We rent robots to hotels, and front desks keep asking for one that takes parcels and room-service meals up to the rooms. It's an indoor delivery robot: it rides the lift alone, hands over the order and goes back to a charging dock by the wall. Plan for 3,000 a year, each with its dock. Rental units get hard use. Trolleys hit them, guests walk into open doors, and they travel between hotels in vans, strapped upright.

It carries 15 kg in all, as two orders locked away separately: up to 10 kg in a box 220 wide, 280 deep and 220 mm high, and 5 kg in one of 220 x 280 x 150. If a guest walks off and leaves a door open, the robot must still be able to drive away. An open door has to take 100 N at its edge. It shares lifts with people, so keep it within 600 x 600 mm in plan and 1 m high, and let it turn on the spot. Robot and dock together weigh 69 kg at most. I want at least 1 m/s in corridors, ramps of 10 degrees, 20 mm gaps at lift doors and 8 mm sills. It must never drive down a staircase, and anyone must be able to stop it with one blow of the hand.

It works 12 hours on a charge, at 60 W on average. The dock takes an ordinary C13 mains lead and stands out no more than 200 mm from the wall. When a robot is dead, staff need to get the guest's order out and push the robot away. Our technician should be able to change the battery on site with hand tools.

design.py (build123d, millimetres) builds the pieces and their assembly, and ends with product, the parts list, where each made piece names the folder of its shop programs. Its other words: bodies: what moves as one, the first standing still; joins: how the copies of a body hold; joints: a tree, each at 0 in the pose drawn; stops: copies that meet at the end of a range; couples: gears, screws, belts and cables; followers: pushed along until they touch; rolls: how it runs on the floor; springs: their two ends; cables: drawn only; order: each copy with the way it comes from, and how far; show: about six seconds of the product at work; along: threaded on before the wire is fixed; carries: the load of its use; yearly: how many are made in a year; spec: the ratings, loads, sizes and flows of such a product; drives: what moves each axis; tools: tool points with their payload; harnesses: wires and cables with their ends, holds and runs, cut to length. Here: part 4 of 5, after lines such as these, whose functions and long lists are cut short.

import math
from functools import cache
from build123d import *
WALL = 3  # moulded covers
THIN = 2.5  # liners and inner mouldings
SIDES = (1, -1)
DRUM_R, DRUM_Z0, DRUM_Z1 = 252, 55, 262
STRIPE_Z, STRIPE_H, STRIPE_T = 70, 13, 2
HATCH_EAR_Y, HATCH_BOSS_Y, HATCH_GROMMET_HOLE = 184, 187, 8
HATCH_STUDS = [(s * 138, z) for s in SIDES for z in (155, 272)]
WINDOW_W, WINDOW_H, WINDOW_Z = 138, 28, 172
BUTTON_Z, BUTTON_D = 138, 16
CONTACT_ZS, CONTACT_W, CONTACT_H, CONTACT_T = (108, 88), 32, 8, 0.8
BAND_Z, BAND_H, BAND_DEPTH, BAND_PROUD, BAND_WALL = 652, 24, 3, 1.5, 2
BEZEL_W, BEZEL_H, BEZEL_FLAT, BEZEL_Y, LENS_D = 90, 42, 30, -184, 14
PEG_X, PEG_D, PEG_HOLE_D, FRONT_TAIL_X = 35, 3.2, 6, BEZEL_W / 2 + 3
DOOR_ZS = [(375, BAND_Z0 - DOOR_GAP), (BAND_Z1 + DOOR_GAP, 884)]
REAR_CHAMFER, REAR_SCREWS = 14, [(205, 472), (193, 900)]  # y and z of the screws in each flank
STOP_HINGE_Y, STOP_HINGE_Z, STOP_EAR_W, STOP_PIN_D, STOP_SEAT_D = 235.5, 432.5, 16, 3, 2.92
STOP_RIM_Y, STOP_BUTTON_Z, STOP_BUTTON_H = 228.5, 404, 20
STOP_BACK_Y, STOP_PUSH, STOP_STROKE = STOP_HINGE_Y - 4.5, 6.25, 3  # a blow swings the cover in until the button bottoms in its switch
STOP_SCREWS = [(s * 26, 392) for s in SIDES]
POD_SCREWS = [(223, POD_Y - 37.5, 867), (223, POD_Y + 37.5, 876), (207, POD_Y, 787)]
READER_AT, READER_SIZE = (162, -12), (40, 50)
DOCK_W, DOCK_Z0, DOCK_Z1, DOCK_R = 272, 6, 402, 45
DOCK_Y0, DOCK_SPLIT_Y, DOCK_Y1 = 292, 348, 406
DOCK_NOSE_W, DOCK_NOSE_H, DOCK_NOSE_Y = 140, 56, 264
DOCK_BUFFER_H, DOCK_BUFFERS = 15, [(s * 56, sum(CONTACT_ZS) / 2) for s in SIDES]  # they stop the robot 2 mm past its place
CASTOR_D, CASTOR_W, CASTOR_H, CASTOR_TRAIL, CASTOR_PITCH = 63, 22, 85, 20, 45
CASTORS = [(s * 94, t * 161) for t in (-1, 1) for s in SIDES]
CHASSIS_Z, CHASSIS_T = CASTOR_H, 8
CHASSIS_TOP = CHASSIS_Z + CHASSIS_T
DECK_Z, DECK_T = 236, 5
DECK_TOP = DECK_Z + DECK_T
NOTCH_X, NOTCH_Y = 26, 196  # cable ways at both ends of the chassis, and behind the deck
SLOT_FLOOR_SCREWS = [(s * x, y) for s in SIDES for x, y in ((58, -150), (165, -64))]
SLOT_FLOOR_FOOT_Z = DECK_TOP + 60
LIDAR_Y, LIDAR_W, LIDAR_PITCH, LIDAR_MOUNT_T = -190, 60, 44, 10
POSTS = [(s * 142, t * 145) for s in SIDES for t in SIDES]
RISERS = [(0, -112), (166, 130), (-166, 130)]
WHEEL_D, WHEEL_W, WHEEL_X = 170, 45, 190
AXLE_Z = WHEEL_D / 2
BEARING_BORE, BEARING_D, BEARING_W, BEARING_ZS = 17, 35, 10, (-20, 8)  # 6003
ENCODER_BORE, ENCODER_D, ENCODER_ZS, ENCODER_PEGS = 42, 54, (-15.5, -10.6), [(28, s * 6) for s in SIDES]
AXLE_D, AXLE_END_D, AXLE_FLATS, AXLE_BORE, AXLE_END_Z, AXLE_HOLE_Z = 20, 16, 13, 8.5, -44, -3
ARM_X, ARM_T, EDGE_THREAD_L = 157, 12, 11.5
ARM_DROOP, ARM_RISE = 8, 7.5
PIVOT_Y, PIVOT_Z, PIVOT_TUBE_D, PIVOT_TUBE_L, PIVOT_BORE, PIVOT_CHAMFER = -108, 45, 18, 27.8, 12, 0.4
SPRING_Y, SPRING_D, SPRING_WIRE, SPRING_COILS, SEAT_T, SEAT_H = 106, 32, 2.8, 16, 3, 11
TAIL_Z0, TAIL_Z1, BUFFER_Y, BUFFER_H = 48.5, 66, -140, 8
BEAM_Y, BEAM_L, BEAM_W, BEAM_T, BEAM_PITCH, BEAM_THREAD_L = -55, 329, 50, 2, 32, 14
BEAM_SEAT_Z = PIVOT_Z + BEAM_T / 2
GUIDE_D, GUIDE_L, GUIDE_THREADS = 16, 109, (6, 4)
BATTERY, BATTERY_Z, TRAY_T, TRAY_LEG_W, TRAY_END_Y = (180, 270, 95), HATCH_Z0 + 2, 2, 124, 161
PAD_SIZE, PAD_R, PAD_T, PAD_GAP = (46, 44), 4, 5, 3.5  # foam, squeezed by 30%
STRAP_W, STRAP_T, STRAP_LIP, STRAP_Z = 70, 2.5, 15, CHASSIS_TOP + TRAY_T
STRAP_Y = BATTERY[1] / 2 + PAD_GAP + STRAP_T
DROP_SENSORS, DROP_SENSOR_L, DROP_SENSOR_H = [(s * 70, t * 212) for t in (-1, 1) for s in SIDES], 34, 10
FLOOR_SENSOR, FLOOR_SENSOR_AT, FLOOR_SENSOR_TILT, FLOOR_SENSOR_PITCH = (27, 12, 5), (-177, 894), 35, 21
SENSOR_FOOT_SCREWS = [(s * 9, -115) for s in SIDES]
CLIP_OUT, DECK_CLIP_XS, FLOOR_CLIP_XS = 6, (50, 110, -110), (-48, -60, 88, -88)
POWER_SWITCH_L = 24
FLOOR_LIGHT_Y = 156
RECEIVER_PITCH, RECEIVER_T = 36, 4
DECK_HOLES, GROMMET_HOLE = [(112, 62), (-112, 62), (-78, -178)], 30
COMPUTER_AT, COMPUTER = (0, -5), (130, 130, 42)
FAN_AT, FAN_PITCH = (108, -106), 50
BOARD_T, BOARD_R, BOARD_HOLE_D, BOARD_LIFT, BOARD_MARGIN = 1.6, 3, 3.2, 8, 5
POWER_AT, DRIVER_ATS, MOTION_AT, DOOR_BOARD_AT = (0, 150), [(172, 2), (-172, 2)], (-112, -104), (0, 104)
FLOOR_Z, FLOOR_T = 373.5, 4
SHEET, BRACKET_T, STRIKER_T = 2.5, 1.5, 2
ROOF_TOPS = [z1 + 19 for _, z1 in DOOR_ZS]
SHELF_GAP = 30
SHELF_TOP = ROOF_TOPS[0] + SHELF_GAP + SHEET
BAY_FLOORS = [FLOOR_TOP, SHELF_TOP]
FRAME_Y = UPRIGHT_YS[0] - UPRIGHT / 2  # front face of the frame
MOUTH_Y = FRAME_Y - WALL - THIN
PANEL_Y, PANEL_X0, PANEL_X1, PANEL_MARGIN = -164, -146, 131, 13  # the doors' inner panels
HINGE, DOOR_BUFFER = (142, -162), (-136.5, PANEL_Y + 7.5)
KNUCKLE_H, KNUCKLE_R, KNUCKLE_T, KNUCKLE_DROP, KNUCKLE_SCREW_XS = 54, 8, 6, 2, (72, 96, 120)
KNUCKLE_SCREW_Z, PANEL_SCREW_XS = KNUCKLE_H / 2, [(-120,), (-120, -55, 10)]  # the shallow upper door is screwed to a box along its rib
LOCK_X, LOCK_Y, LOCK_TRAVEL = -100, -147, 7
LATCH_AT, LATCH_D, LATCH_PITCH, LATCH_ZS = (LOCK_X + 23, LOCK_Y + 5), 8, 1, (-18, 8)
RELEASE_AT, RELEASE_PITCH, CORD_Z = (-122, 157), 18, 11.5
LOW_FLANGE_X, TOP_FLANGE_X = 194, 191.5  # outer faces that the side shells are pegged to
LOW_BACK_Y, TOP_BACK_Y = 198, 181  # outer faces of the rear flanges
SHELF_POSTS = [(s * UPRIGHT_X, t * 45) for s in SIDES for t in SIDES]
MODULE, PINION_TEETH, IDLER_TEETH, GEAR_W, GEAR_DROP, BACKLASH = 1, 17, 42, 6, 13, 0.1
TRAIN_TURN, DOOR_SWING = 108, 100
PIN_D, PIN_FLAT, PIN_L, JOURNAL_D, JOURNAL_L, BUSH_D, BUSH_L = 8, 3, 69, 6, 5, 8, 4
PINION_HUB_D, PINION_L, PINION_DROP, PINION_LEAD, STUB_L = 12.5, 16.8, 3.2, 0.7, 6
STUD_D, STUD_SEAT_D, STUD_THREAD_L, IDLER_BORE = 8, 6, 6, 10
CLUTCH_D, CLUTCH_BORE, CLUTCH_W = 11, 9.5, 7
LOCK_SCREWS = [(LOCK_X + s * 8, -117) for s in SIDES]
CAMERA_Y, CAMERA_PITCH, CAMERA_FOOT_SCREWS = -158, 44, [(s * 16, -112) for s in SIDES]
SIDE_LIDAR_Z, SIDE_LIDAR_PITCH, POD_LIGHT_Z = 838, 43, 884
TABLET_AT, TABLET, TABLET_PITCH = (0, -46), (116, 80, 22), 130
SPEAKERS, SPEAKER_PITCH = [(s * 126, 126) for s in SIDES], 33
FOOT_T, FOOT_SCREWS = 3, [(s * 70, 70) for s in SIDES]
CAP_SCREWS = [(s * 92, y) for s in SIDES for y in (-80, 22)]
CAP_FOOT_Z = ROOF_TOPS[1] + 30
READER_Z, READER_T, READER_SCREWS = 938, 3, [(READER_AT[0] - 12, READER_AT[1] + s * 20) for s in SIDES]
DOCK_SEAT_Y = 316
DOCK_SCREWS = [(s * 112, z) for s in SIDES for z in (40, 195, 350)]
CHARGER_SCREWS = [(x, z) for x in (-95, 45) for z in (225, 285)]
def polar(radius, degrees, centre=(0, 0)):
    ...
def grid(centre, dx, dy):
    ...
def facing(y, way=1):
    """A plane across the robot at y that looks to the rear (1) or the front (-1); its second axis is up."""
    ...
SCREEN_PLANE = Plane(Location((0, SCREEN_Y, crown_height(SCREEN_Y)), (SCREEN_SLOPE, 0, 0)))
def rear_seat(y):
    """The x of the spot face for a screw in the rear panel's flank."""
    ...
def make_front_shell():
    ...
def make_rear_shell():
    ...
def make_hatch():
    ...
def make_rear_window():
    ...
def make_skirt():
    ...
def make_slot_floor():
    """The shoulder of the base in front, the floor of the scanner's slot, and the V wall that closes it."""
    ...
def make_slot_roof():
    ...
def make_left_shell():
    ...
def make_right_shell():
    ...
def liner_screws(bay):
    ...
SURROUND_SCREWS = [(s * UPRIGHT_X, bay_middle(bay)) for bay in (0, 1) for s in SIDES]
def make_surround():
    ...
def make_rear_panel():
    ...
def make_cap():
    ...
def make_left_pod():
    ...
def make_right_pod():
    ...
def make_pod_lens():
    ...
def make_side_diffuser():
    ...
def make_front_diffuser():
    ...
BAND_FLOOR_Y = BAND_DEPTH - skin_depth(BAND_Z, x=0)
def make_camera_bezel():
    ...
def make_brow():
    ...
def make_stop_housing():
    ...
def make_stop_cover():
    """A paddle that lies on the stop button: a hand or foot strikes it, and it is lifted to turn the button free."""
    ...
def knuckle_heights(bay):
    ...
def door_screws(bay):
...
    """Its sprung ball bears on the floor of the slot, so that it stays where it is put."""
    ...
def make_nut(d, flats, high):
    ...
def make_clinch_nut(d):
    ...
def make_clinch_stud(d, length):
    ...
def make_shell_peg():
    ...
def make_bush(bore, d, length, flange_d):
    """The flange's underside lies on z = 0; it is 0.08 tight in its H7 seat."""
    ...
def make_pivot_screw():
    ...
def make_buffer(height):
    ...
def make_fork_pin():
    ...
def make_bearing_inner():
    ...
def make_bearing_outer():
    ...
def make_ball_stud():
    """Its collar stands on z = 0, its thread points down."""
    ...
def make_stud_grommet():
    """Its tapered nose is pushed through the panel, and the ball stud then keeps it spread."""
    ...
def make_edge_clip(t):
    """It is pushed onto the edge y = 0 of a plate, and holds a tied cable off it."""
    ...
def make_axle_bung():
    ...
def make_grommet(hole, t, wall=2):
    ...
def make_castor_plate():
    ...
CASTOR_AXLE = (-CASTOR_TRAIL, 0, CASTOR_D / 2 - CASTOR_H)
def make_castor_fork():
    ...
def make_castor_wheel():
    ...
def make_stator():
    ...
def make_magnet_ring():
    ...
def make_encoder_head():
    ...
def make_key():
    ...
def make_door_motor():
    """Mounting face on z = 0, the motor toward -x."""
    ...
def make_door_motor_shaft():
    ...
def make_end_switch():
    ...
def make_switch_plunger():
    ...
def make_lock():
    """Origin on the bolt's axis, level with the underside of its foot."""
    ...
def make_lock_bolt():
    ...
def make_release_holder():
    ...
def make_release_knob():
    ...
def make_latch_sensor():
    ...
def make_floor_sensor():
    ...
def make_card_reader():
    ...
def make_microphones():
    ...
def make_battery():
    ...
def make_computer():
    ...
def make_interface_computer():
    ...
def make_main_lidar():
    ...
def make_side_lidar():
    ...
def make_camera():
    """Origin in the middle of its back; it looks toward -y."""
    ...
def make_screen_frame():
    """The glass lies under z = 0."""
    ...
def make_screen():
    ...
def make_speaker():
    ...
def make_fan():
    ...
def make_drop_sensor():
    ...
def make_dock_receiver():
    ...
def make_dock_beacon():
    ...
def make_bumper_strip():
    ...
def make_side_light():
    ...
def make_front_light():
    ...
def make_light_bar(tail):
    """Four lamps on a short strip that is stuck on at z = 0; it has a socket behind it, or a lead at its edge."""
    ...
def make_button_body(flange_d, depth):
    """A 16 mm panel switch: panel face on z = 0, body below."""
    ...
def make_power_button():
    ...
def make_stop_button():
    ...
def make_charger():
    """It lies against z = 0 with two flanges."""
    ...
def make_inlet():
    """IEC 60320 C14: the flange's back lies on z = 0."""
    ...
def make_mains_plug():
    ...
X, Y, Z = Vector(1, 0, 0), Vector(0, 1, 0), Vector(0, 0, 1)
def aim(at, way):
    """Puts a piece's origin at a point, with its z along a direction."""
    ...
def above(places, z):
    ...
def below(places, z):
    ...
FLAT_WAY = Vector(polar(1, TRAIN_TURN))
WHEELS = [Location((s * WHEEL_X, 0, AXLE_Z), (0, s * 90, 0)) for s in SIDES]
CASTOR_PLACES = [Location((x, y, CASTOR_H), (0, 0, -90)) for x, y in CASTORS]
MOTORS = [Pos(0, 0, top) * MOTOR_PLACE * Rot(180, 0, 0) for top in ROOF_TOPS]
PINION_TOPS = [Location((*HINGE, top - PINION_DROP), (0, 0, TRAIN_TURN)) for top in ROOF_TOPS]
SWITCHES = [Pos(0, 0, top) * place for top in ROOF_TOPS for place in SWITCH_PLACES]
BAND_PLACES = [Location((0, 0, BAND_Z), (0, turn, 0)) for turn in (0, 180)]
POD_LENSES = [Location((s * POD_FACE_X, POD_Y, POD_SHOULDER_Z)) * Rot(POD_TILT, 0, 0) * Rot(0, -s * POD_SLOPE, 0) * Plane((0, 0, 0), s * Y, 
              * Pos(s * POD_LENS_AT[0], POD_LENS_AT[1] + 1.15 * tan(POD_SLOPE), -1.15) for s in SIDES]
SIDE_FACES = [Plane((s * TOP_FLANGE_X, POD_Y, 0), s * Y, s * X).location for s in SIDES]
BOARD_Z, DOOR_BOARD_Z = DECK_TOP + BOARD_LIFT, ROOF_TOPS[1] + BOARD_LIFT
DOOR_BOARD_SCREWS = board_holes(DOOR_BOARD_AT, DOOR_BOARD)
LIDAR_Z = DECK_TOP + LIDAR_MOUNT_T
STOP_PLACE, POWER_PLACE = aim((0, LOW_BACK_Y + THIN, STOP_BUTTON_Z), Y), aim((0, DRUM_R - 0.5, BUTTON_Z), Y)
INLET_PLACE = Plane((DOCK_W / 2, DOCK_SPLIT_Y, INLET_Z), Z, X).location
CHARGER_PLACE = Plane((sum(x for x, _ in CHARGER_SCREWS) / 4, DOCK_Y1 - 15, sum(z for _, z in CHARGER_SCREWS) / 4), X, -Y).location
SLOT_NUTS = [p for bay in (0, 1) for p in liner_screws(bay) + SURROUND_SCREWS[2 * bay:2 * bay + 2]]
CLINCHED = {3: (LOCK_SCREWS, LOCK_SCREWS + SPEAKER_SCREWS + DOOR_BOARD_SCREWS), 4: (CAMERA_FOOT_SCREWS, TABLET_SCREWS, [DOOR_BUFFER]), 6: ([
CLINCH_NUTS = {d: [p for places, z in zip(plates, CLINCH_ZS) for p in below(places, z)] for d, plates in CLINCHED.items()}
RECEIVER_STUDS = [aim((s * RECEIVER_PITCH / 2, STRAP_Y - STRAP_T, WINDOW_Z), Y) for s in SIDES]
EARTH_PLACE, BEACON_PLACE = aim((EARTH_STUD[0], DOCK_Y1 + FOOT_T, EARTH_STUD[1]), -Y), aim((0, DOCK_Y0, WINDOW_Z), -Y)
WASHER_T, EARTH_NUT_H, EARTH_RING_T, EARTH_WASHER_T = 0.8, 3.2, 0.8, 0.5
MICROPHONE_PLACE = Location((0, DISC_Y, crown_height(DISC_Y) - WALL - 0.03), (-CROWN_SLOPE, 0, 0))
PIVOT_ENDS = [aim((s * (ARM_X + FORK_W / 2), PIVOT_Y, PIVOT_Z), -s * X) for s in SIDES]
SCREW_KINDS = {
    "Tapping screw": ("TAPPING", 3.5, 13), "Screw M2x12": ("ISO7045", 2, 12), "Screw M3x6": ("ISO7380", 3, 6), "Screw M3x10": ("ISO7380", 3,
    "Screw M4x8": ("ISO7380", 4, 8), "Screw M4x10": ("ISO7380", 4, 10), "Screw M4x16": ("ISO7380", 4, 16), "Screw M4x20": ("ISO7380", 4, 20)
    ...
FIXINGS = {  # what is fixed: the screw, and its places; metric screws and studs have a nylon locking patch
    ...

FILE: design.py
    "uprights 1": ("Screw M5x12", below(UPRIGHTS, FLOOR_Z)),
    "uprights 2": ("Screw M5x12", below(UPRIGHTS, SHELF_TOP - SHEET)),
    "shelf posts": ("Screw M5x12", below(SHELF_POSTS, ROOF_TOPS[0] - SHEET)),
    "shelf": ("Screw M5x12", above(SHELF_POSTS, SHELF_TOP)),
    **{f"roof {k}": ("Screw M5x12", above(UPRIGHTS, top)) for k, top in enumerate(ROOF_TOPS, 1)},
    **{f"stud {k}": ("Screw M3x6", above([IDLER_AT], top + WASHER_T)) for k, top in enumerate(ROOF_TOPS, 1)},
    **{f"stub {k}": ("Screw M3x6", [top * Pos(0, 0, STUB_TOP + WASHER_T)]) for k, top in enumerate(PINION_TOPS, 1)},
    **{f"motor {k}": ("Sunk screw M3x6", below(MOTOR_SCREWS, top - SHEET)) for k, top in enumerate(ROOF_TOPS, 1)},
    **{f"switches {k}": ("Screw M2x12", below(SWITCH_SCREWS, top - SHEET - SWITCH_T)) for k, top in enumerate(ROOF_TOPS, 1)},
    **{f"lock {k}": ("Screw M3x6", above(LOCK_SCREWS, top + 2)) for k, top in enumerate(ROOF_TOPS, 1)},
    **{f"{name} {bay + 1}": (kind, [aim((x, PANEL_Y + t, z), Y) for x, z, d, t in door_screws(bay) if d == SCREW_KINDS[kind][1]])
       for name, kind in (("door", "Tapping screw"), ("knuckles", "Long tapping screw")) for bay in (0, 1)},
    **{f"liner {bay + 1}": ("Cap screw M4x10", [aim((x, MOUTH_Y, z), -Y) for x, z in liner_screws(bay)]) for bay in (0, 1)},
    "camera": ("Screw M3x6", [aim((s * CAMERA_PITCH / 2, CAMERA_Y + BRACKET_T, BAND_Z - 2), Y) for s in SIDES]),
    "camera bracket": ("Screw M4x8", above(CAMERA_FOOT_SCREWS, ROOF_TOPS[0] + BRACKET_T)),
    "side lidars": ("Screw M3x6", [aim((s * (TOP_FLANGE_X - SHEET), y, z), -s * X) for s in SIDES for y, z in SIDE_LIDAR_SCREWS]),
    "speakers": ("Screw M3x6", above(SPEAKER_SCREWS, ROOF_TOPS[1] + 2)),
    "door board": ("Screw M3x6", above(DOOR_BOARD_SCREWS, DOOR_BOARD_Z + BOARD_T)),
    "interface computer": ("Screw M4x8", above(TABLET_SCREWS, ROOF_TOPS[1] + 2)),
    "surround": ("Cap screw M4x10", [aim((x, MOUTH_Y, z), -Y) for x, z in SURROUND_SCREWS]),
    **{f"door stop {k}": ("Cap screw M6x10", above([DOOR_STOP], floor)) for k, floor in enumerate(BAY_FLOORS, 1)},
    **{f"release {k}": ("Screw M3x6", above(RELEASE_SCREWS, top + 2)) for k, top in enumerate(ROOF_TOPS, 1)},
    "floor sensor": ("Screw M2x5", [SENSOR_PLANE.location * p for p in below(SENSOR_HOLES, -BRACKET_T)]),
    "sensor bracket": ("Screw M3x6", below(SENSOR_FOOT_SCREWS, SENSOR_FOOT_Z)),
    "card reader": ("Tapping screw", below(READER_SCREWS, READER_Z - READER_T)),
    **{f"pod {k}": ("Tapping screw", [aim((s * (x - THIN), y, z), -s * X) for x, y, z in POD_SCREWS]) for k, s in enumerate(SIDES, 1)},
    "rear panel": ("Tapping screw", [aim((s * rear_seat(y), y, z), s * X) for s in SIDES for y, z in REAR_SCREWS]),
    "stop housing": ("Screw M4x8", [aim((x, LOW_BACK_Y + THIN, z), Y) for x, z in STOP_SCREWS]),
    "cap posts": ("Screw M4x10", above(CAP_SCREWS, CAP_FOOT_Z + WALL)),
    "cap": ("Screw M4x10", below(CAP_SCREWS, ROOF_TOPS[1] - SHEET)),
    "charger": ("Tapping screw", [aim((x, DOCK_Y1 - 17.5, z), -Y) for x, z in CHARGER_SCREWS]),
    "electrodes": ("Tapping screw", [aim((x, ELECTRODE_SEAT_Y + ELECTRODE_T, z), Y) for x, z in ELECTRODE_SCREWS]),
    "dock": ("Tapping screw", [aim((x, DOCK_SEAT_Y + WALL, z), Y) for x, z in DOCK_SCREWS]),
    "dock foot": ("Tapping screw", [aim((x, DOCK_Y1 + FOOT_T, z), Y) for x, z in FOOT_SCREWS]),
}


def screws_of(kind):
    screw = make_screw(*SCREW_KINDS[kind])
    return [place * screw for name, places in FIXINGS.values() if name == kind for place in places]


def copies(piece, places):
    return [place * piece for place in places]


if __name__ == "__main__":
    assembly = Compound(children=[
        Pos(0, 0, CHASSIS_Z) * make_chassis(),  # Chassis-1
        *copies(make_castor_plate(), CASTOR_PLACES),  # Castor plate
        *copies(make_castor_fork(), CASTOR_PLACES),  # Castor fork
        *copies(make_castor_wheel(), [p * Location(CASTOR_AXLE, (90, 0, 0)) for p in CASTOR_PLACES]),  # Castor wheel
        *copies(make_post(), above(POSTS, CHASSIS_TOP)),  # Post
        *copies(make_pivot_block(), [Plane((s * ARM_X, PIVOT_Y, CHASSIS_Z), X, -Y).location for s in SIDES]),  # Pivot block
        *copies(make_fork_pin(), below(FORK_PINS, CHASSIS_TOP)),  # Fork pin
        *copies(make_pivot_screw(), PIVOT_ENDS),  # Pivot screw
        *copies(make_nut(8, 13, 8), [p * Rot(180, 0, 0) for p in PIVOT_ENDS]),  # Pivot nut
        *copies(make_swing_arm(), [Plane.YZ.offset(s * ARM_X - ARM_T / 2).location for s in SIDES]),  # Swing arm
        Pos(0, BEAM_Y, BEAM_SEAT_Z - BEAM_T) * make_twist_beam(),  # Twist beam-1
        *copies(make_pivot_tube(), [aim((s * ARM_X, PIVOT_Y, PIVOT_Z), X) for s in SIDES]),  # Pivot tube
        *copies(make_bush(10, 12, 10, 18), [aim((s * ARM_X + t * PIVOT_TUBE_L / 2, PIVOT_Y, PIVOT_Z), t * X) for s in SIDES for t in SIDES]),  # Pivot bush
        *copies(make_axle_clamp(), [Plane((s * ARM_X - ARM_T / 2, 0, AXLE_Z - AXLE_END_D / 2), Y, X).location for s in SIDES]),  # Axle clamp
        *copies(make_spring_seat(), above(SPRINGS, TAIL_Z1) + below(SPRINGS, DECK_Z)),  # Spring seat
        *copies(make_spring(), above(SPRINGS, TAIL_Z1 + SEAT_T)),  # Suspension spring
        *copies(make_spring_guide(), below(SPRINGS, DECK_Z - SEAT_H)),  # Spring guide
        *copies(make_buffer(BUFFER_H), below([(s * ARM_X, BUFFER_Y) for s in SIDES], CHASSIS_Z) + below(SPRINGS, DECK_Z - SEAT_H - GUIDE_L) + [Pos(*DOOR_BUFFER, z) for z in BAY_FLOORS]),  # Buffer
        *copies(make_axle(), WHEELS),  # Axle
        *copies(make_axle_bung(), [w * Pos(0, 0, AXLE_END_Z) for w in WHEELS]),  # Axle grommet
        *copies(make_key(), WHEELS),  # Key
        *copies(make_stator(), WHEELS),  # Wheel stator
        *copies(make_magnet_ring(), WHEELS),  # Wheel rotor
        *copies(make_encoder_head(), WHEELS),  # Encoder head
        *copies(ring(ENCODER_BORE, ENCODER_D, *ENCODER_ZS), WHEELS),  # Encoder ring
        *copies(ring(BEARING_BORE + 0.3, 22, AXLE_COLLAR_Z, BEARING_ZS[1]), WHEELS),  # Wave washer
        *copies(make_bearing_inner(), [w * Pos(0, 0, z) for w in WHEELS for z in BEARING_ZS]),  # Bearing inner ring
        *copies(make_bearing_outer(), [w * Pos(0, 0, z) for w in WHEELS for z in BEARING_ZS]),  # Bearing outer ring
        *copies(make_hub(), WHEELS),  # Hub
        *copies(make_hub_cover(), WHEELS),  # Hub cover
        *copies(make_tyre(), WHEELS),  # Tyre
        *copies(make_drop_sensor(), above(DROP_SENSORS, CHASSIS_TOP)),  # Drop sensor
        *copies(make_light_bar(False), [Plane((0, s * FLOOR_LIGHT_Y, CHASSIS_Z), -s * X, -Z).location for s in SIDES]),  # Floor light
        Pos(0, 0, BATTERY_Z - TRAY_T) * make_battery_tray(),  # Battery tray-1
        Pos(0, 0, BATTERY_Z) * make_battery(),  # Battery-1
        *copies(make_battery_pad(), [facing(s * (STRAP_Y - STRAP_T), -s).location * Pos(0, BATTERY_Z + PAD_SIZE[1] / 2 + 1) for s in SIDES]),  # Battery pad
        *copies(make_battery_strap(), [Location((0, 0, STRAP_Z), (0, 0, turn)) for turn in (0, 180)]),  # Battery strap
        Pos(0, STRAP_Y, WINDOW_Z) * make_dock_receiver(),  # Docking receiver-1
        *copies(make_clinch_stud(3, 10), RECEIVER_STUDS),  # Receiver stud
        *copies(make_nut(3, 5.5, 2.4), [p * Pos(0, 0, STRAP_T + RECEIVER_T) for p in RECEIVER_STUDS]),  # Nut M3
        Pos(0, 0, DECK_Z) * make_deck(),  # Deck-1
        *copies(make_shell_peg(), above(SHELL_PEGS, DECK_TOP)),  # Shell peg
        *copies(make_grommet(GROMMET_HOLE, DECK_T), above(DECK_HOLES, DECK_Z)),  # Deck grommet
        *copies(make_edge_clip(DECK_T), [Pos(x, NOTCH_Y, DECK_Z) for x in DECK_CLIP_XS]),  # Deck clip
        *copies(make_riser(), above(RISERS, DECK_TOP)),  # Riser
        *copies(make_standoff(3, 5.5, BOARD_LIFT, 6), above(DECK_BOARD_SCREWS, DECK_TOP) + above(DOOR_BOARD_SCREWS, ROOF_TOPS[1]) + below(SENSOR_FOOT_SCREWS, ROOF_TOPS[1] - SHEET)),  # Board spacer
        Pos(*POWER_AT, BOARD_Z) * make_power_board(),  # Power board-1
        *copies(make_wheel_driver(), above(DRIVER_ATS, BOARD_Z)),  # Wheel driver
        Pos(*MOTION_AT, BOARD_Z) * make_motion_board(),  # Motion board-1
        Pos(*COMPUTER_AT, DECK_TOP) * make_computer(),  # Navigation computer-1
        Pos(*FAN_AT, DECK_TOP) * make_fan(),  # Fan-1
        Pos(0, 0, DECK_TOP) * make_lidar_mount(),  # Lidar mount-1
        Pos(0, LIDAR_Y, LIDAR_Z) * make_main_lidar(),  # Main lidar-1
        *copies(make_standoff(4, 7, SLOT_FLOOR_FOOT_Z - DECK_TOP), above(SLOT_FLOOR_SCREWS, DECK_TOP)),  # Slot spacer
        Location() * make_skirt(),  # Skirt-1
        Location() * make_front_shell(),  # Front base shell-1
        Location() * make_rear_shell(),  # Rear base shell-1
        *copies(make_bumper_strip(), [Location((0, 0, STRIPE_Z), (0, 0, turn)) for turn in (180, 0)]),  # Bumper strip
        *copies(make_charging_contact(), [Pos(0, 0, z) for z in CONTACT_ZS]),  # Charging contact
        Location() * make_hatch(),  # Hatch-1
        *copies(make_ball_stud(), [aim((x, HATCH_BOSS_Y, z), -Y) for x, z in HATCH_STUDS]),  # Ball stud
        *copies(make_stud_grommet(), [aim((x, HATCH_EAR_Y, z), -Y) for x, z in HATCH_STUDS]),  # Hatch grommet
        Location() * make_rear_window(),  # Rear window-1
        POWER_PLACE * make_button_body(18, POWER_SWITCH_L),  # Power switch-1
        POWER_PLACE * make_power_button(),  # Power button-1
        *copies(make_nut(BUTTON_D, 19, 3), [aim((0, DRUM_R - 4, BUTTON_Z), -Y), aim((0, LOW_BACK_Y - FLOOR_T, STOP_BUTTON_Z), -Y), aim((0, DOCK_Y0 + WALL, WINDOW_Z), Y)]),  # Panel nut
        Location() * make_slot_floor(),  # Slot floor-1
        Location() * make_slot_roof(),  # Slot roof-1
        Pos(0, 0, FLOOR_Z) * make_cargo_floor(),  # Cargo floor-1
        *copies(make_edge_clip(FLOOR_T), [Pos(x, FLOOR_BACK_Y, FLOOR_Z) for x in FLOOR_CLIP_XS]),  # Floor clip
        *copies(make_lower_upright(), above(UPRIGHTS, BAY_FLOORS[0])),  # Lower upright
        Pos(0, 0, ROOF_TOPS[0] - SHEET) * make_middle_plate(),  # Middle plate-1
        *copies(make_standoff(5, 8, SHELF_GAP), above(SHELF_POSTS, ROOF_TOPS[0])),  # Shelf spacer
        Pos(0, 0, SHELF_TOP - SHEET) * make_shelf(),  # Shelf-1
        *copies(make_upper_upright(), above(UPRIGHTS, BAY_FLOORS[1])),  # Upper upright
        Pos(0, 0, ROOF_TOPS[1] - SHEET) * make_top_plate(),  # Top plate-1
        *copies(make_grommet(20, SHEET), above([SWITCH_HOLE], ROOF_TOPS[0] - SHEET) + above([SWITCH_HOLE, *POD_HOLES], ROOF_TOPS[1] - SHEET)),  # Plate grommet
        *copies(make_slot_nut(), [Plane((x, FRAME_Y + UPRIGHT_LIP, z), Z, -Y).location for x, z in SLOT_NUTS]),  # Slot nut
        *copies(make_clinch_nut(3), CLINCH_NUTS[3]),  # Clinch nut M3
        *copies(make_clinch_nut(4), CLINCH_NUTS[4]),  # Clinch nut M4
        *copies(make_clinch_nut(6), CLINCH_NUTS[6]),  # Clinch nut M6
        *copies(make_door_motor(), MOTORS),  # Door motor
        *copies(make_door_motor_shaft(), MOTORS),  # Door motor shaft
        *copies(make_clutch_sleeve(), [Pos(0, 0, top - GEAR_DROP - SLEEVE_FLANGE_T) * MOTOR_PLACE for top in ROOF_TOPS]),  # Clutch sleeve
        *copies(ring(CLUTCH_BORE - 0.06, CLUTCH_D + 0.06, 0, CLUTCH_W), [p * Pos(0, 0, GEAR_DROP - CLUTCH_W) for p in MOTORS]),  # Tolerance ring
        *copies(make_motor_pinion(), [p * Pos(0, 0, CAM_DROP) for p in MOTORS]),  # Motor pinion
        *copies(make_door_pinion(), [p * Rot(180, 0, 0) for p in PINION_TOPS]),  # Door pinion
        *copies(make_pinion_stub(), PINION_TOPS),  # Pinion stub
        *copies(make_idler(), [Location((*IDLER_AT, top - GEAR_DROP), (0, 0, TRAIN_TURN + 180 / IDLER_TEETH)) for top in ROOF_TOPS]),  # Idler gear
        *copies(make_bush(STUD_D, IDLER_BORE, 10, 15), [aim((*IDLER_AT, top - GEAR_DROP), -Z) for top in ROOF_TOPS]),  # Idler bush
        *copies(make_idler_stud(), [Pos(*IDLER_AT, top - GEAR_DROP) for top in ROOF_TOPS]),  # Idler stud
        *copies(ring(3.2, 9, 0, WASHER_T), [Pos(*IDLER_AT, top) for top in ROOF_TOPS] + [p * Pos(0, 0, STUB_TOP) for p in PINION_TOPS]),  # Stud washer
        *copies(make_end_switch(), SWITCHES),  # End switch
        *copies(make_nut(2, 4, 1.6), [p for top in ROOF_TOPS for p in above(SWITCH_SCREWS, top)]),  # Nut M2
        *copies(make_switch_plunger(), [p * Pos(0, -press) for p, press in zip(SWITCHES, (PLUNGER_PRESS, 0) * 2)]),  # Switch plunger
        *copies(make_bush(JOURNAL_D, BUSH_D, BUSH_L, 12), [Pos(*HINGE, z) for ends in zip(BAY_FLOORS, ROOF_TOPS) for z in ends]),  # Hinge bush
        *copies(make_hinge_pin(), [p for floor, top in zip(BAY_FLOORS, PINION_TOPS) for p in (Location((*HINGE, floor + 1), (0, 0, TRAIN_TURN)), top * Pos(0, 0, -STUB_L - PIN_L))]),  # Hinge pin
        *copies(make_knuckle(), [Pos(*HINGE, z) for bay in (0, 1) for z in knuckle_heights(bay)]),  # Knuckle
        *copies(make_set_screw(), [aim((*polar(KNUCKLE_R, TRAIN_TURN, HINGE), z + KNUCKLE_SCREW_Z), FLAT_WAY) for bay in (0, 1) for z in knuckle_heights(bay)]),  # Set screw
        *copies(make_lock(), [Pos(LOCK_X, LOCK_Y, top) for top in ROOF_TOPS]),  # Lock
        *copies(make_lock_bolt(), [Pos(LOCK_X, LOCK_Y, top) for top in ROOF_TOPS]),  # Lock bolt
        *copies(make_latch_sensor(), [Pos(*LATCH_AT, top) for top in ROOF_TOPS]),  # Latch sensor
        *copies(make_release_holder(), [Pos(*RELEASE_AT, top) for top in ROOF_TOPS]),  # Release holder
        *copies(make_release_knob(), [aim((*RELEASE_AT, top + CORD_Z), Y) for top in ROOF_TOPS]),  # Release knob
        *copies(make_striker(), [Pos(LOCK_X, LOCK_Y, z1 - STRIKER_DROP) for _, z1 in DOOR_ZS]),  # Striker
        Location() * make_lower_door(),  # Lower door-1
        Location() * make_lower_door_panel(),  # Lower door panel-1
        Location() * make_upper_door(),  # Upper door-1
        Location() * make_upper_door_panel(),  # Upper door panel-1
        Location() * make_lower_liner(),  # Lower liner-1

        Location() * make_upper_liner(),  # Upper liner-1
        Pos(0, 0, ROOF_TOPS[0]) * make_camera_bracket(),  # Camera bracket-1
        Pos(0, CAMERA_Y, BAND_Z) * make_camera(),  # Depth camera-1
        Location() * make_surround(),  # Front surround-1
        *copies(make_grommet(PEG_HOLE_D, THIN, 1.5), [aim((s * PEG_X, BAND_FLOOR_Y, BAND_Z), Y) for s in SIDES]),  # Bezel grommet
        Location() * make_camera_bezel(),  # Camera bezel-1
        aim((0, BEZEL_Y, BAND_Z), -Y) * turned([(0, 0), (LENS_D / 2 + 2, 0), (LENS_D / 2 + 2, 1), (0, 1)]),  # Camera window-1
        Location() * make_brow(),  # Brow-1
        Location() * make_sensor_bracket(),  # Sensor bracket-1
        SENSOR_PLANE.location * make_floor_sensor(),  # Floor sensor-1
        *copies(make_front_light(), BAND_PLACES),  # Front light
        *copies(make_front_diffuser(), BAND_PLACES),  # Front diffuser
        Location() * make_left_shell(),  # Left shell-1
        Location() * make_right_shell(),  # Right shell-1
        *copies(make_side_light(), BAND_PLACES),  # Side light
        *copies(make_side_diffuser(), BAND_PLACES),  # Side diffuser
        *copies(make_side_lidar(), [face * Pos(0, SIDE_LIDAR_Z) for face in SIDE_FACES]),  # Side lidar
        *copies(make_light_bar(True), [face * Pos(0, POD_LIGHT_Z) for face in SIDE_FACES]),  # Pod light
        Location() * make_left_pod(),  # Left pod-1
        Location() * make_right_pod(),  # Right pod-1
        *copies(make_pod_lens(), POD_LENSES),  # Pod lens
        Location() * make_rear_panel(),  # Rear panel-1
        Location() * make_stop_housing(),  # Stop housing-1
        STOP_PLACE * make_button_body(22, 18),  # Stop switch-1
        STOP_PLACE * make_stop_button(),  # Stop button-1
        Location() * make_stop_cover(),  # Stop cover-1
        aim((-15, STOP_HINGE_Y, STOP_HINGE_Z), X) * turned([(0, 0), (1.2, 0), (STOP_PIN_D / 2, 0.5), (STOP_PIN_D / 2, 29.5), (1.2, 30), (0, 30)]),  # Cover pin-1
        Pos(*TABLET_AT, ROOF_TOPS[1]) * make_interface_computer(),  # Interface computer-1
        Pos(*DOOR_BOARD_AT, DOOR_BOARD_Z) * make_door_board(),  # Door board-1
        *copies(make_speaker(), above(SPEAKERS, ROOF_TOPS[1])),  # Speaker
        *copies(make_standoff(4, 7, CAP_FOOT_Z - ROOF_TOPS[1]), above(CAP_SCREWS, ROOF_TOPS[1])),  # Cap spacer
        Location() * make_cap(),  # Cap-1
        Pos(*READER_AT, READER_Z) * make_card_reader(),  # Card reader-1
        MICROPHONE_PLACE * make_microphones(),  # Microphone array-1
        SCREEN_PLANE.location * make_screen_frame(),  # Touchscreen frame-1
        SCREEN_PLANE.location * make_screen(),  # Touchscreen-1
        Location() * make_dock_back(),  # Dock back-1
        Location() * make_dock_front(),  # Dock front-1
        *copies(make_electrode(), [Pos(0, 0, z) for z in CONTACT_ZS]),  # Dock electrode
        *copies(make_buffer(DOCK_BUFFER_H), [aim((x, DOCK_NOSE_Y, z), -Y) for x, z in DOCK_BUFFERS]),  # Dock buffer
        *copies(make_nut(4, 7, EARTH_NUT_H), [aim((x, DOCK_NOSE_Y + WALL, z), Y) for x, z in DOCK_BUFFERS]),  # Nut M4
        BEACON_PLACE * make_dock_beacon(),  # Docking beacon-1
        CHARGER_PLACE * make_charger(),  # Charger-1
        INLET_PLACE * make_inlet(),  # Mains inlet-1
        INLET_PLACE * make_mains_plug(),  # Mains plug-1
        Pos(0, 0, DOCK_Z0 - FOOT_T) * make_dock_foot(),  # Dock foot plate-1
        EARTH_PLACE * make_clinch_stud(4, 12),  # Earth stud-1
        *copies(make_nut(4, 7, EARTH_NUT_H), [EARTH_PLACE * Pos(0, 0, FOOT_T + z) for z in (0, EARTH_NUT_H + EARTH_RING_T + EARTH_WASHER_T)]),  # Earth nut
        EARTH_PLACE * Pos(0, 0, FOOT_T + EARTH_NUT_H + EARTH_RING_T) * ring(4.3, 8, 0, EARTH_WASHER_T),  # Earth washer-1
        *copies(turned([(0, -3), (4.5, -3), (5, 0), (0, 0)]), above(grid((0, DOCK_SPLIT_Y + 2), 170, 92), DOCK_Z0 - FOOT_T)),  # Rubber foot
        *screws_of("Tapping screw"),  # Tapping screw
        *screws_of("Long tapping screw"),  # Long tapping screw
        *screws_of("Screw M2x5"),  # Screw M2x5
        *screws_of("Screw M2x12"),  # Screw M2x12
        *screws_of("Screw M3x6"),  # Screw M3x6
        *screws_of("Screw M3x10"),  # Screw M3x10
        *screws_of("Screw M3x16"),  # Screw M3x16
        *screws_of("Screw M4x8"),  # Screw M4x8
        *screws_of("Screw M4x10"),  # Screw M4x10
        *screws_of("Screw M4x16"),  # Screw M4x16
        *screws_of("Screw M4x20"),  # Screw M4x20
        *screws_of("Screw M5x10"),  # Screw M5x10
        *screws_of("Screw M5x12"),  # Screw M5x12
        *screws_of("Sunk screw M3x6"),  # Sunk screw M3x6
        *screws_of("Sunk screw M5x16"),  # Sunk screw M5x16
        *screws_of("Cap screw M4x10"),  # Cap screw M4x10
        *screws_of("Cap screw M6x10"),  # Cap screw M6x10
        *screws_of("Screw M6x10"),  # Screw M6x10
        *screws_of("Screw M6x12"),  # Screw M6x12
        *screws_of("Screw M6x20"),  # Screw M6x20
        *screws_of("Screw M6x30"),  # Screw M6x30
        *screws_of("Screw M8x20"),  # Screw M8x20
    ])


# ================================================================ pieces
def n(name, *numbers):
    """Names of copies: n("Post", 1, 2), or n("Deck") for the only one."""
    return [f"{name}-{k}" for k in numbers or (1,)]


def first(name, count):
    return n(name, *range(1, count + 1))


def screws(group):
    kind, before = FIXINGS[group][0], 0
    for name, (other, places) in FIXINGS.items():
        if name == group:
            return n(kind, *range(before + 1, before + len(places) + 1))
        before += len(places) * (other == kind)


PITCH = {2: 0.4, 3: 0.5, 4: 0.7, 5: 0.8, 6: 1, 8: 1.25, 12: 1, 16: 1}


def thread(d, start, end, male=False):
    return {"male": male, "d": d, "pitch": PITCH[d], "from": list(start), "to": list(end)}


def tapped(d, places, z0, z1, male=False):
    return [thread(d, (x, y, z0), (x, y, z1), male) for x, y in places]


def bought(name, material, finish, grams, threads=()):
    return {"bought": name, "material": material, "finish": finish, "grams": grams, **({"threads": threads} if threads else {})}


ORIGIN = [(0, 0)]
WHITE, BLACK, CYAN, COATED = "#eceef0 plastic", "#19191b plastic", "#1ccbf5 plastic", "dark grey paint"
STEEL, BAR = "mild steel S235", "free-cutting steel 11SMnPb30"
MADE = {
    ("ABS", WHITE): ["Front base shell", "Rear base shell", "Hatch", "Slot floor", "Slot roof", "Left shell", "Right shell", "Front surround", "Rear panel", "Left pod", "Right pod",
                     "Stop housing", "Lower door", "Upper door"],
    ("ABS", "#c4c7cc plastic"): ["Lower door panel", "Upper door panel", "Lower liner", "Upper liner"],
    ("ABS", BLACK): ["Cap"],
    ("ABS", "#252b3a plastic"): ["Skirt"],
    ("ABS V0", WHITE): ["Dock front", "Dock back"],
    ("PC", BLACK): ["Camera bezel", "Brow", "Rear window"],
    ("PC", "#b3181c plastic"): ["Stop cover"],
    ("PC", CYAN): ["Side diffuser", "Front diffuser", "Pod lens"],
    (STEEL, COATED): ["Chassis", "Deck", "Cargo floor", "Swing arm", "Pivot tube", "Battery tray", "Battery strap", "Dock foot plate"],
    ("spring steel", COATED): ["Twist beam"],
    (STEEL, "zinc steel"): ["Middle plate", "Shelf", "Top plate", "Axle clamp", "Camera bracket", "Sensor bracket", "Striker"],
    (BAR, "zinc steel"): ["Post", "Riser", "Spring seat", "Spring guide", "Idler stud", "Pinion stub"],
    ("steel C45", "blackened steel"): ["Axle"],
    ("alloy steel 42CrMo4", "blackened steel"): ["Hinge pin"],
    ("aluminium A380", "aluminium"): ["Hub", "Hub cover"],
    ("aluminium 6063-T6", "aluminium"): ["Lower upright", "Upper upright"],
    ("aluminium 6061-T6", "aluminium"): ["Lidar mount", "Pivot block", "Knuckle"],
    ("rubber NR", "black rubber"): ["Tyre"],
    ("foam", "black rubber"): ["Battery pad"],
    ("spring steel", "blackened steel"): ["Suspension spring"],
    ("sintered steel", "steel"): ["Door pinion", "Idler gear", "Motor pinion", "Clutch sleeve"],
    ("phosphor bronze", "nickel"): ["Charging contact", "Dock electrode"],
}
PIECES = {name: {"folder": name.lower().replace(" ", "_"), "material": material, "finish": finish} for (material, finish), names in MADE.items() for name in names}
PIECES |= {name: {"folder": name.lower().replace(" ", "_"), "material": "FR4", "finish": "green"} for name in ("Power board", "Wheel driver", "Motion board", "Door board")}

CASTOR = "swivel castor, top plate 58 x 58, 63 x 22 polyurethane, 50 kg"
WHEEL_MOTOR = "frameless outer-rotor brushless motor 126 x 20, 24 V 150 W, 5 N m, 12 N m peak, Hall sensors"
ENCODER = "magnetic ring encoder 54 x 42, 4096 counts, 5 V"
DOOR_MOTOR = "self-locking worm gear motor, 12 V 0.6 A, 6 rpm, 1.5 N m, 6 mm D shaft"
MICROSWITCH = "limit microswitch with long-stroke pin plunger (trips at 0.8 mm of 2.2) and solder tags, 2 A"
LOCK = "solenoid bolt lock 12 V 0.4 A, 7 mm throw, spring return, with bolt contact and an eye for a release cord"
RELEASE = "pull knob in a screw-down holder, for a 1 mm steel cord, 7 mm stroke"
POWER_SWITCH = "latching push switch 16 mm, 36 V 2 A"
STOP_SWITCH = "emergency stop switch 16 mm, short body, 2 NC, 30 V 2 A, turn to reset"
SCREEN = "10.1 inch touchscreen LCD, 1280 x 800, 5 V 4 W"
PIECES |= {name: {"bought": f"{standard} {'M' * (standard != 'TAPPING')}{d}x{length}"} for name, (standard, d, length) in SCREW_KINDS.items()}
PIECES |= {
    "Castor plate": bought(CASTOR, "zinc steel", "zinc steel", 90),
    "Castor fork": bought(CASTOR, "zinc steel", "zinc steel", 115),
    "Castor wheel": bought(CASTOR, "polyurethane", "grey", 75),
    "Pivot screw": bought("shoulder screw 10 x 50, M8, ISO 7379, 12.9", "alloy steel 12.9", "blackened steel", 45, tapped(8, ORIGIN, -2.8, -13, True)),
    "Pivot nut": bought("lock nut M8 with nylon insert, ISO 10511", "mild steel", "zinc steel", 5, tapped(8, ORIGIN, 0, 8)),
    "Fork pin": bought("spring pin 3 x 16, ISO 8752", "spring steel", "blackened steel", 0.5),
    "Wave washer": bought("wave spring washer 17.3 x 22 x 0.3, 1.4 high when free, 60 N at 0.6", "spring steel", "blackened steel", 0.4),
    "Ball stud": bought("ball stud 5.6 with tapping thread 3.5 x 10", "mild steel", "zinc steel", 2.4, [{"male": True, "d": 3.5, "pitch": -1.3, "from": [0, 0, 0], "to": [0, 0, -10]}]),
    "Hatch grommet": bought("push-in rubber grommet, hole 8, panel 3", "rubber", "black rubber", 0.5),
    "Deck clip": bought("edge clip with steel claws and a cable tie mount, panel 5", "PA6", BLACK, 1),
    "Floor clip": bought("edge clip with steel claws and a cable tie mount, panel 4", "PA6", BLACK, 1),
    "Dock buffer": bought("rubber stop buffer 15 x 15 with M4 stud", "rubber", "black rubber", 5.5, tapped(4, ORIGIN, 0, -8, True)),
    "Pivot bush": bought("flanged plain bush 10 x 12 x 10, flange 18, plastic", "filled pa6 with solid lubricant", "dark grey plastic", 0.71),
    "Shell peg": bought("shoulder screw 5 x 4, M4, 12.9", "alloy steel 12.9", "blackened steel", 3, tapped(4, ORIGIN, 0, -5, True)),
    "Tolerance ring": bought("tolerance ring 11 x 7 for a 9.5 seat, slips at 2 N m", "stainless spring steel", "stainless steel", 0.4),
    "Stud washer": bought("large washer M3, 3.2 x 9 x 0.8, ISO 7093", "mild steel", "zinc steel", 0.35),
    "Clinch nut M3": {"bought": "CLINCH M3"},
    "Clinch nut M4": {"bought": "CLINCH M4"},
    "Clinch nut M6": {"bought": "CLINCH M6"},
    "Receiver stud": {"bought": "STUD M3x10"},
    "Earth stud": {"bought": "STUD M4x12"},
    "Nut M2": {"bought": "ISO4032 M2"},
    "Nut M3": {"bought": "ISO4032 M3"},
    "Nut M4": {"bought": "ISO4032 M4"},
    "Earth nut": {"bought": "ISO4032 M4"},
    "Earth washer": bought("toothed lock washer M4, DIN 6797", "spring steel", "zinc steel", 0.1),
    "Idler bush": bought("flanged plain bush 8 x 10 x 10, flange 15, plastic", "filled pa6 with solid lubricant", "dark grey plastic", 0.55),
    "Hinge bush": bought("flanged composite bush 6 x 8 x 4, flange 12", "steel-backed bronze and PTFE", "steel", 1.1),
    "Buffer": bought("rubber stop buffer 15 x 8 with M4 stud", "rubber", "black rubber", 4, tapped(4, ORIGIN, 0, -8, True)),
    "Key": bought("round-ended parallel key 4 x 4 x 10, DIN 6885", "steel", "steel", 1.2),
    "Wheel stator": bought(WHEEL_MOTOR, "electrical steel and copper", "copper", 1350),
    "Wheel rotor": bought(WHEEL_MOTOR, "steel and NdFeB", "steel", 320),
    "Encoder head": bought(ENCODER, "FR4", "green", 3),
    "Encoder ring": bought(ENCODER, "ferrite", "black", 14),
    "Bearing inner ring": {"bought": "BEARING 6003"},
    "Bearing outer ring": {"bought": "BEARING 6003"},
    "Drop sensor": bought("infrared drop sensor M12 x 1, 5 V, with lock nut", "nickel brass", "nickel", 22, tapped(12, ORIGIN, 0, -CHASSIS_T, True)),
    "Floor sensor": bought("time-of-flight sensor, sealed, with its own cover glasses and light barrier, 8 x 8 zones over 45 x 45 degrees, 4 m, 60 Hz, CAN, 5 V 0.6 W", "PC", BLACK, 3,
                           tapped(2, SENSOR_HOLES, 0, FLOOR_SENSOR[2])),
    "Latch sensor": bought("inductive proximity sensor M8 x 1, range 4 mm, NPN, 10 to 30 V, with lock nut", "nickel brass", "nickel", 9,
                           [{**thread(LATCH_D, (0, 0, 0), (0, 0, LATCH_ZS[0]), True), "pitch": LATCH_PITCH}]),
    "Card reader": bought("NFC card reader module 40 x 50, serial, 5 V 0.4 W", "FR4", "green", 9),
    "Microphone array": bought("array of four microphones, 50 across, USB, 5 V 0.5 W, with self-adhesive gasket", "FR4", "green", 10),
    "Floor light": bought("LED light bar 50 x 12, 12 V 1 W, self-adhesive", "FR4", "#4a3cff plastic", 4),
    "Pod light": bought("LED light bar 50 x 12, 12 V 1 W, self-adhesive, socket at the back", "FR4", CYAN, 4),
    "Front light": bought("flexible LED strip 10 x 120, 12 V 1 W, self-adhesive, socket at the back", "polyimide", CYAN, 4),
    "Side light": bought("flexible LED strip 10 x 340, 12 V 2.5 W, self-adhesive, socket at the back", "polyimide", CYAN, 10),
    "Battery": bought("LiFePO4 battery pack 25.6 V 30 Ah, with protection board, thermistor, fuel gauge on CAN and a 20 A fuse at its outlet", "lithium cells in a steel case", "#2f5fa8 paint", 7000),
    "Docking receiver": bought("infrared docking receiver, 5 V", "ABS", BLACK, 10),
    "Docking beacon": bought("infrared docking beacon M16 x 1, two coded beams, 5 V 0.3 W", "PC", BLACK, 8, tapped(16, ORIGIN, 0, -14, True)),
    "Axle grommet": bought("rubber strain relief grommet, hole 8.5, cable 4.6", "rubber", "black rubber", 0.6),
    "Deck grommet": bought("rubber grommet, hole 30, panel 5", "rubber", "black rubber", 3),
    "Plate grommet": bought("rubber grommet, hole 20, panel 2.5", "rubber", "black rubber", 1.5),
    "Bezel grommet": bought("rubber grommet, hole 6, panel 2.5", "rubber", "black rubber", 0.3),
    "Board spacer": bought("brass board standoff M3, 8 high, with stud", "brass", "brass", 1.7, tapped(3, ORIGIN, BOARD_LIFT, 1.5) + tapped(3, ORIGIN, 0, -6, True)),
    "Cap spacer": bought("hexagon standoff M4 x 30, 7 across flats, brass", "brass", "brass", 9, tapped(4, ORIGIN, 30, 20) + tapped(4, ORIGIN, 0, 10)),
    "Slot spacer": bought("hexagon standoff M4 x 60, 7 across flats, brass", "brass", "brass", 19, tapped(4, ORIGIN, 60, 50) + tapped(4, ORIGIN, 0, 10)),
    "Shelf spacer": bought("hexagon standoff M5 x 30, 8 across flats, brass", "brass", "brass", 10, tapped(5, ORIGIN, 30, 17.5) + tapped(5, ORIGIN, 0, 12.5)),
    "Slot nut": bought("slot nut with spring ball for profile 20, slot 6, M4, steel", "mild steel", "zinc steel", 3, tapped(4, ORIGIN, 1.3, -3.1)),
    "Panel nut": bought("panel nut M16 x 1", "nickel brass", "nickel", 3, tapped(16, ORIGIN, 0, 3)),
    "Navigation computer": bought("fanless box computer 130 x 130 x 42, 12 V 18 W, VESA 100", "aluminium", "dark grey paint", 1100, tapped(4, grid((0, 0), 100, 100), 0, 7)),
    "Interface computer": bought("Android box computer with audio amplifier, wireless LAN and 4G aerials, 12 V 8 W", "aluminium", "dark grey paint", 320),
    "Fan": bought("fan 60 x 60 x 15, 5 V 1 W", "PBT", BLACK, 45),
    "Main lidar": bought("2D scanning lidar, 270 degrees, 12 V 4 W, Ethernet", "aluminium and PC", BLACK, 250, tapped(3, grid((0, 0), LIDAR_PITCH, LIDAR_PITCH), 0, 8)),
    "Side lidar": bought("time-of-flight lidar 55.5 x 55.5 x 51, 5 V 1.8 W", "PC", BLACK, 105, tapped(3, grid((0, 0), SIDE_LIDAR_PITCH, SIDE_LIDAR_PITCH), 0, 5)),
    "Depth camera": bought("colour and depth camera 60 x 16, USB, 5 V 2 W", "aluminium", BLACK, 35, [thread(3, (s * CAMERA_PITCH / 2, 0, -2), (s * CAMERA_PITCH / 2, -6, -2)) for s in SIDES]),
    "Camera window": bought("glass window 18 x 1", "glass", "clear", 0.7),
    "Bumper strip": bought("pressure-sensitive bumper tape switch 13 x 2 x 790 with 8k2 end resistor, self-adhesive, 24 V", "PVC", "#1d35a0 plastic", 40),
    "Power switch": bought(POWER_SWITCH, "stainless steel", "stainless steel", 14, tapped(16, ORIGIN, 0, -14, True)),
    "Power button": bought(POWER_SWITCH, "PA6", BLACK, 1),
    "Stop switch": bought(STOP_SWITCH, "PA6", "yellow plastic", 10, tapped(16, ORIGIN, 0, -14, True)),
    "Stop button": bought(STOP_SWITCH, "PA6", "red plastic", 5),
    "Set screw": {"bought": f"ISO4026 M3x{SET_SCREW_L}"},
    "Cover pin": bought("knurled pin 3 x 30, grooved over its middle half, ISO 8743", "stainless steel", "stainless steel", 1.7),
    "Door motor": bought(DOOR_MOTOR, "zinc alloy", "zinc alloy", 147, tapped(3, MOTOR_HOLES, 0, -5)),
    "Door motor shaft": bought(DOOR_MOTOR, "steel", "steel", 8.6),
    "End switch": bought(MICROSWITCH, "pbt", "black plastic", 1.6),
    "Switch plunger": bought(MICROSWITCH, "pbt", "red plastic", 0.02),
    "Lock": bought(LOCK, "zinc steel", "zinc steel", 38),
    "Lock bolt": bought(LOCK, "steel", "steel", 8),
    "Release holder": bought(RELEASE, "PA6", BLACK, 2.5),
    "Release knob": bought(RELEASE, "PA6", "red plastic", 1.5),
    "Speaker": bought("square-frame voice loudspeaker, 40 mm, 4 ohm 3 W", "zinc steel", "black", 44),
    "Touchscreen frame": bought(SCREEN, "glass", BLACK, 330),
    "Touchscreen": bought(SCREEN, "glass", "#5f7fd0 plastic", 70),
    "Charger": bought("enclosed class II battery charger, 100 to 240 V in, 29.2 V 6 A out, fused, output on only across a 4k7 signature, 5 V standby", "PC V0", BLACK, 650),
    "Mains inlet": bought("IEC appliance inlet C14, 10 A, snap-in, 3 mm panel", "pa6", "black plastic", 11),
    "Mains plug": bought("IEC C13 plug of the mains cord, 10 A 250 V", "PVC", BLACK, 35),
    "Rubber foot": {"bought": "FOOT 10x3"},
}

# ================================================================ bodies, joints and drives
HANDS, LEVELS = ((1, "left", 1), (2, "right", -1)), ((1, "lower"), (2, "upper"))
ROOFS, FLOORS = ("Middle plate-1", "Top plate-1"), ("Cargo floor-1", "Shelf-1")
CLINCH_PLATES = (*ROOFS, "Shelf-1", "Cargo floor-1")
BODIES, JOINS, JOINTS, STOPS, COUPLES, FOLLOWERS, COILS, CORDS, DRIVES = {"frame": n("Chassis")}, [], [], [], [], [], [], [], []


def joint(name, kind, on, copies, at, axis, **more):
    BODIES[name] = copies
    JOINTS.append({"name": name, "type": kind, "on": on, "moves": name, "at": list(at), "axis": list(axis), **more})


def join(how, *pairs):
    JOINS.extend([a, b, how] for a, b in pairs)


for k, hand, s in HANDS:
    arm, wheel, pair = f"{hand} arm", f"{hand} wheel", (2 * k - 1, 2 * k)
    fixed = [f"{name}-{k}" for name in ("Swing arm", "Pivot tube", "Axle clamp", "Spring seat", "Axle", "Axle grommet", "Key", "Wheel stator", "Encoder head", "Wave washer")]
    turning = [f"{name}-{k}" for name in ("Hub", "Hub cover", "Tyre", "Wheel rotor", "Encoder ring")]
    fixed += n("Pivot bush", *pair) + n("Bearing inner ring", *pair) + screws(f"clamp {k}") + screws(f"seat {k}") + screws(f"beam {k}")
    joint(arm, "hinge", "frame", fixed, (s * ARM_X, PIVOT_Y, PIVOT_Z), X, range=[-ARM_DROOP, ARM_RISE])
    joint(wheel, "hinge", arm, turning + n("Bearing outer ring", *pair) + screws(f"hub {k}"), (s * WHEEL_X, 0, AXLE_Z), X)
    STOPS += [{"joint": arm, "at": -ARM_DROOP, "between": [f"Swing arm-{k}", f"Buffer-{k}"]}, {"joint": arm, "at": ARM_RISE, "between": [*screws(f"seat {k}"), f"Buffer-{k + 2}"]}]
    COILS.append({"copy": f"Suspension spring-{k}", "from": [arm, [s * ARM_X, SPRING_Y, TAIL_Z1 + SEAT_T]], "to": ["frame", [s * ARM_X, SPRING_Y, DECK_Z - SEAT_T]]})
    DRIVES.append({"joint": wheel, "by": [f"Wheel stator-{k}", f"Wheel rotor-{k}"], "rated": 5, "peak": 12, "speed": 810})
    join("weld", (f"Pivot tube-{k}", f"Swing arm-{k}"))  # TIG fillets on both sides
    join("press", (f"Key-{k}", f"Axle-{k}"), (f"Axle grommet-{k}", f"Axle-{k}"), (f"Wheel stator-{k}", f"Axle-{k}"), *[(c, f"Pivot tube-{k}") for c in n("Pivot bush", *pair)],
         *[(c, f"Pivot block-{k}") for c in n("Fork pin", *pair)], *zip(n("Bearing outer ring", *pair), (f"Hub cover-{k}", f"Hub-{k}")))
    join("glue", (f"Wheel rotor-{k}", f"Hub-{k}"), (f"Tyre-{k}", f"Hub-{k}"), (f"Encoder ring-{k}", f"Hub cover-{k}"), (f"Encoder head-{k}", f"Wheel stator-{k}"))
COILS.append({"copy": "Twist beam-1", **{side: [f"{hand} arm", [s * ARM_X, BEAM_Y, PIVOT_Z]] for side, (_, hand, s) in zip(("from", "to"), HANDS)}})

for k, (x, y) in enumerate(CASTORS, 1):
    joint(f"swivel {k}", "hinge", "frame", n("Castor fork", k), (x, y, CASTOR_H), Z)
    joint(f"castor {k}", "hinge", f"swivel {k}", n("Castor wheel", k), (x, y + CASTOR_TRAIL, CASTOR_D / 2), X)

for k, level in LEVELS:
    door, idler, motor, bolt, top, pair = f"{level} door", f"{level} idler", f"{level} motor", f"{level} bolt", ROOF_TOPS[k - 1], (2 * k - 1, 2 * k)
    clutch = [f"{name}-{k}" for name in ("Door motor shaft", "Clutch sleeve", "Tolerance ring", "Motor pinion")]
    leaf = n(f"{level.title()} door") + n(f"{level.title()} door panel") + n("Knuckle", *pair) + n("Set screw", *pair) + n("Striker", k) + screws(f"door {k}") + screws(f"knuckles {k}")
    pinion = n("Door pinion", k) + n("Pinion stub", k) + n("Stud washer", k + 2) + screws(f"stub {k}")
    joint(bolt, "slide", "frame", n("Lock bolt", k), (LOCK_X, LOCK_Y, top), Z, range=[0, LOCK_TRAVEL])
    joint(door, "hinge", "frame", leaf + n("Hinge pin", *pair) + pinion, (*HINGE, top), Z, range=[0, DOOR_SWING], after={bolt: LOCK_TRAVEL})
    joint(idler, "hinge", "frame", n("Idler gear", k) + n("Idler bush", k), (*IDLER_AT, top), Z)
    joint(motor, "hinge", "frame", clutch, (*MOTOR_AT, top), Z)
    for i, press in zip(pair, (PLUNGER_PRESS, 0)):
        plane = Plane(SWITCHES[i - 1] * Pos(PLUNGER_X, PLUNGER_Y, SWITCH_T / 2))
        joint(f"end switch {i}", "slide", "frame", n("Switch plunger", i), plane.origin, -plane.y_dir, range=[-press, PLUNGER_TRAVEL - press])
        FOLLOWERS.append({"joint": f"end switch {i}", "between": [f"Switch plunger-{i}", f"Motor pinion-{k}"], "toward": -1})
    COUPLES += [{"follows": idler, "drive": door, "ratio": -PINION_TEETH / IDLER_TEETH, "between": [f"Idler gear-{k}", f"Door pinion-{k}"]},
                {"follows": motor, "drive": idler, "ratio": -IDLER_TEETH / PINION_TEETH, "between": [f"Motor pinion-{k}", f"Idler gear-{k}"]}]
    DRIVES += [{"joint": door, "by": [f"Door motor-{k}", f"Door motor shaft-{k}"], "rated": 1.3, "peak": 1.5, "speed": 35},
               {"joint": bolt, "by": [f"Lock-{k}", f"Lock bolt-{k}"], "rated": 3, "peak": 5, "speed": 100}]
    STOPS += [{"joint": door, "at": 0, "between": [f"{level.title()} door panel-1", f"Buffer-{k + 4}"]},  # the motor creeps on from each end switch until the door is there
              {"joint": door, "at": DOOR_SWING, "between": [f"Knuckle-{pair[0]}", *screws(f"door stop {k}")]}]
    # Without power, the knob lifts the bolt by its cord; the cord goes slack when the solenoid does.
    joint(f"{level} release", "slide", "frame", n("Release knob", k), (*RELEASE_AT, top + CORD_Z), Y, range=[0, LOCK_TRAVEL])
    start, knob = Vector(LOCK_X, LOCK_Y + 8, top + CORD_Z), Vector(RELEASE_AT[0], RELEASE_AT[1] - 5, top + CORD_Z)
    way = (knob - start).normalized()
    CORDS.append({"d": 1, "finish": "steel", "through": [[bolt, (LOCK_X, LOCK_Y, top), Z], ["frame", (LOCK_X, LOCK_Y, top + LOCK_TRAVEL + 0.5), Z], ["frame", start, way], [f"{level} release", knob, way]]})
    join("press", *zip(clutch[2:], clutch[1:]))  # the tolerance ring slips when a hand forces the door
    join("press", (f"Idler bush-{k}", f"Idler gear-{k}"), *zip(n("Hinge bush", *pair), (FLOORS[k - 1], ROOFS[k - 1])))
    join("glue", (f"Pinion stub-{k}", f"Door pinion-{k}"), (f"Clutch sleeve-{k}", f"Door motor shaft-{k}"))  # retaining compound


def clinched_in(plate):
    k = CLINCH_PLATES.index(plate)
    return [f"Clinch nut M{d}-{sum(map(len, plates[:k])) + i + 1}" for d, plates in CLINCHED.items() if k < len(plates) for i in range(len(plates[k]))]


join("press", *[(nut, plate) for plate in CLINCH_PLATES for nut in clinched_in(plate)], *[(c, "Battery strap-1") for c in first("Receiver stud", 2)], ("Earth stud-1", "Dock foot plate-1"))
joint("stop cover", "hinge", "frame", n("Stop cover"), (0, STOP_HINGE_Y, STOP_HINGE_Z), X, range=[-STOP_PUSH, 180], holds_by="hand")
joint("stop button", "slide", "frame", n("Stop button"), STOP_PLACE.position, -Y, range=[0, STOP_STROKE])  # it latches in, and a turn lets it out
FOLLOWERS.append({"joint": "stop button", "between": ["Stop button-1", "Stop cover-1"], "toward": -1})
STOPS.append({"joint": "stop cover", "at": -STOP_PUSH, "between": ["Stop cover-1", "Stop button-1"]})
joint("power button", "slide", "frame", n("Power button"), POWER_PLACE.position, -Y, range=[0, 3])
SHELLS, PODS = ("Left shell-1", "Right shell-1"), ("Left pod-1", "Right pod-1")
join("press", ("Cover pin-1", "Stop housing-1"), *[("Camera bezel-1", c) for c in first("Bezel grommet", 2)])
join("press", ("Mains plug-1", "Mains inlet-1"))  # it is plugged in, and its contacts grip
join("snap", *zip(first("Ball stud", 4), first("Hatch grommet", 4)))
join("clamp", *[(c, "Deck-1") for c in first("Deck clip", 3)], *[(c, "Cargo floor-1") for c in first("Floor clip", 4)])
join("glue",  # acrylic tape; the contacts are potted in their slots
     ("Touchscreen frame-1", "Cap-1"), ("Microphone array-1", "Cap-1"), ("Rear window-1", "Hatch-1"), ("Camera window-1", "Camera bezel-1"), *zip(first("Battery pad", 2), first("Battery strap", 2)),
     ("Bumper strip-1", "Front base shell-1"), ("Bumper strip-2", "Rear base shell-1"), *zip(first("Pod lens", 2), PODS), *zip(first("Side light", 2), SHELLS), *zip(first("Side diffuser", 2), SHELLS),
     *[(c, "Front surround-1") for c in first("Front light", 2) + first("Front diffuser", 2) + n("Brow")], *[(c, "Top plate-1") for c in first("Pod light", 2)],
     *[(c, "Chassis-1") for c in first("Floor light", 2)], *[(c, "Rear base shell-1") for c in first("Charging contact", 2)],
     *[(c, "Dock foot plate-1") for c in first("Rubber foot", 4)])
DOCK = (["Dock back-1", "Dock front-1", "Charger-1", "Mains inlet-1", "Mains plug-1", "Dock foot plate-1", "Docking beacon-1", "Panel nut-3", "Earth stud-1", "Earth washer-1"]
        + first("Earth nut", 2) + first("Dock electrode", 2) + first("Dock buffer", 2) + first("Nut M4", 2) + first("Rubber foot", 4)
        + screws("charger") + screws("electrodes") + screws("dock") + screws("dock foot"))
TRIP = 450
joint("dock", "slide", "frame", DOCK, (0, CONTACT_Y, CONTACT_ZS[0]), Y, range=[0, TRIP], loose=True)  # it stands on the floor by a wall, and the robot drives away from it


# ================================================================ order of assembly
def put(names, way=None, travel=40):
    names = [names] if isinstance(names, str) else names
    return [{"put": names, **({"from": list(way), "travel": travel} if way is not None else {})}]


def fix(*groups):
    """Drives the screws of each group, one step for each direction."""
    steps = []
    for group in groups:
        kind, places = FIXINGS[group]
        ways = [tuple(round(v, 4) + 0 for v in Plane(place).z_dir) for place in places]
        for way in sorted(set(ways)):
            steps += put([name for name, own in zip(screws(group), ways) if own == way], way, SCREW_KINDS[kind][2] + 4)
    return steps


def unit(name, steps, way=None, travel=0):
    return [{"group": name, "steps": steps}, *put(f"@{name}", way, travel)]


def bearing(i):
    return [f"Bearing outer ring-{i}", f"Bearing inner ring-{i}"]
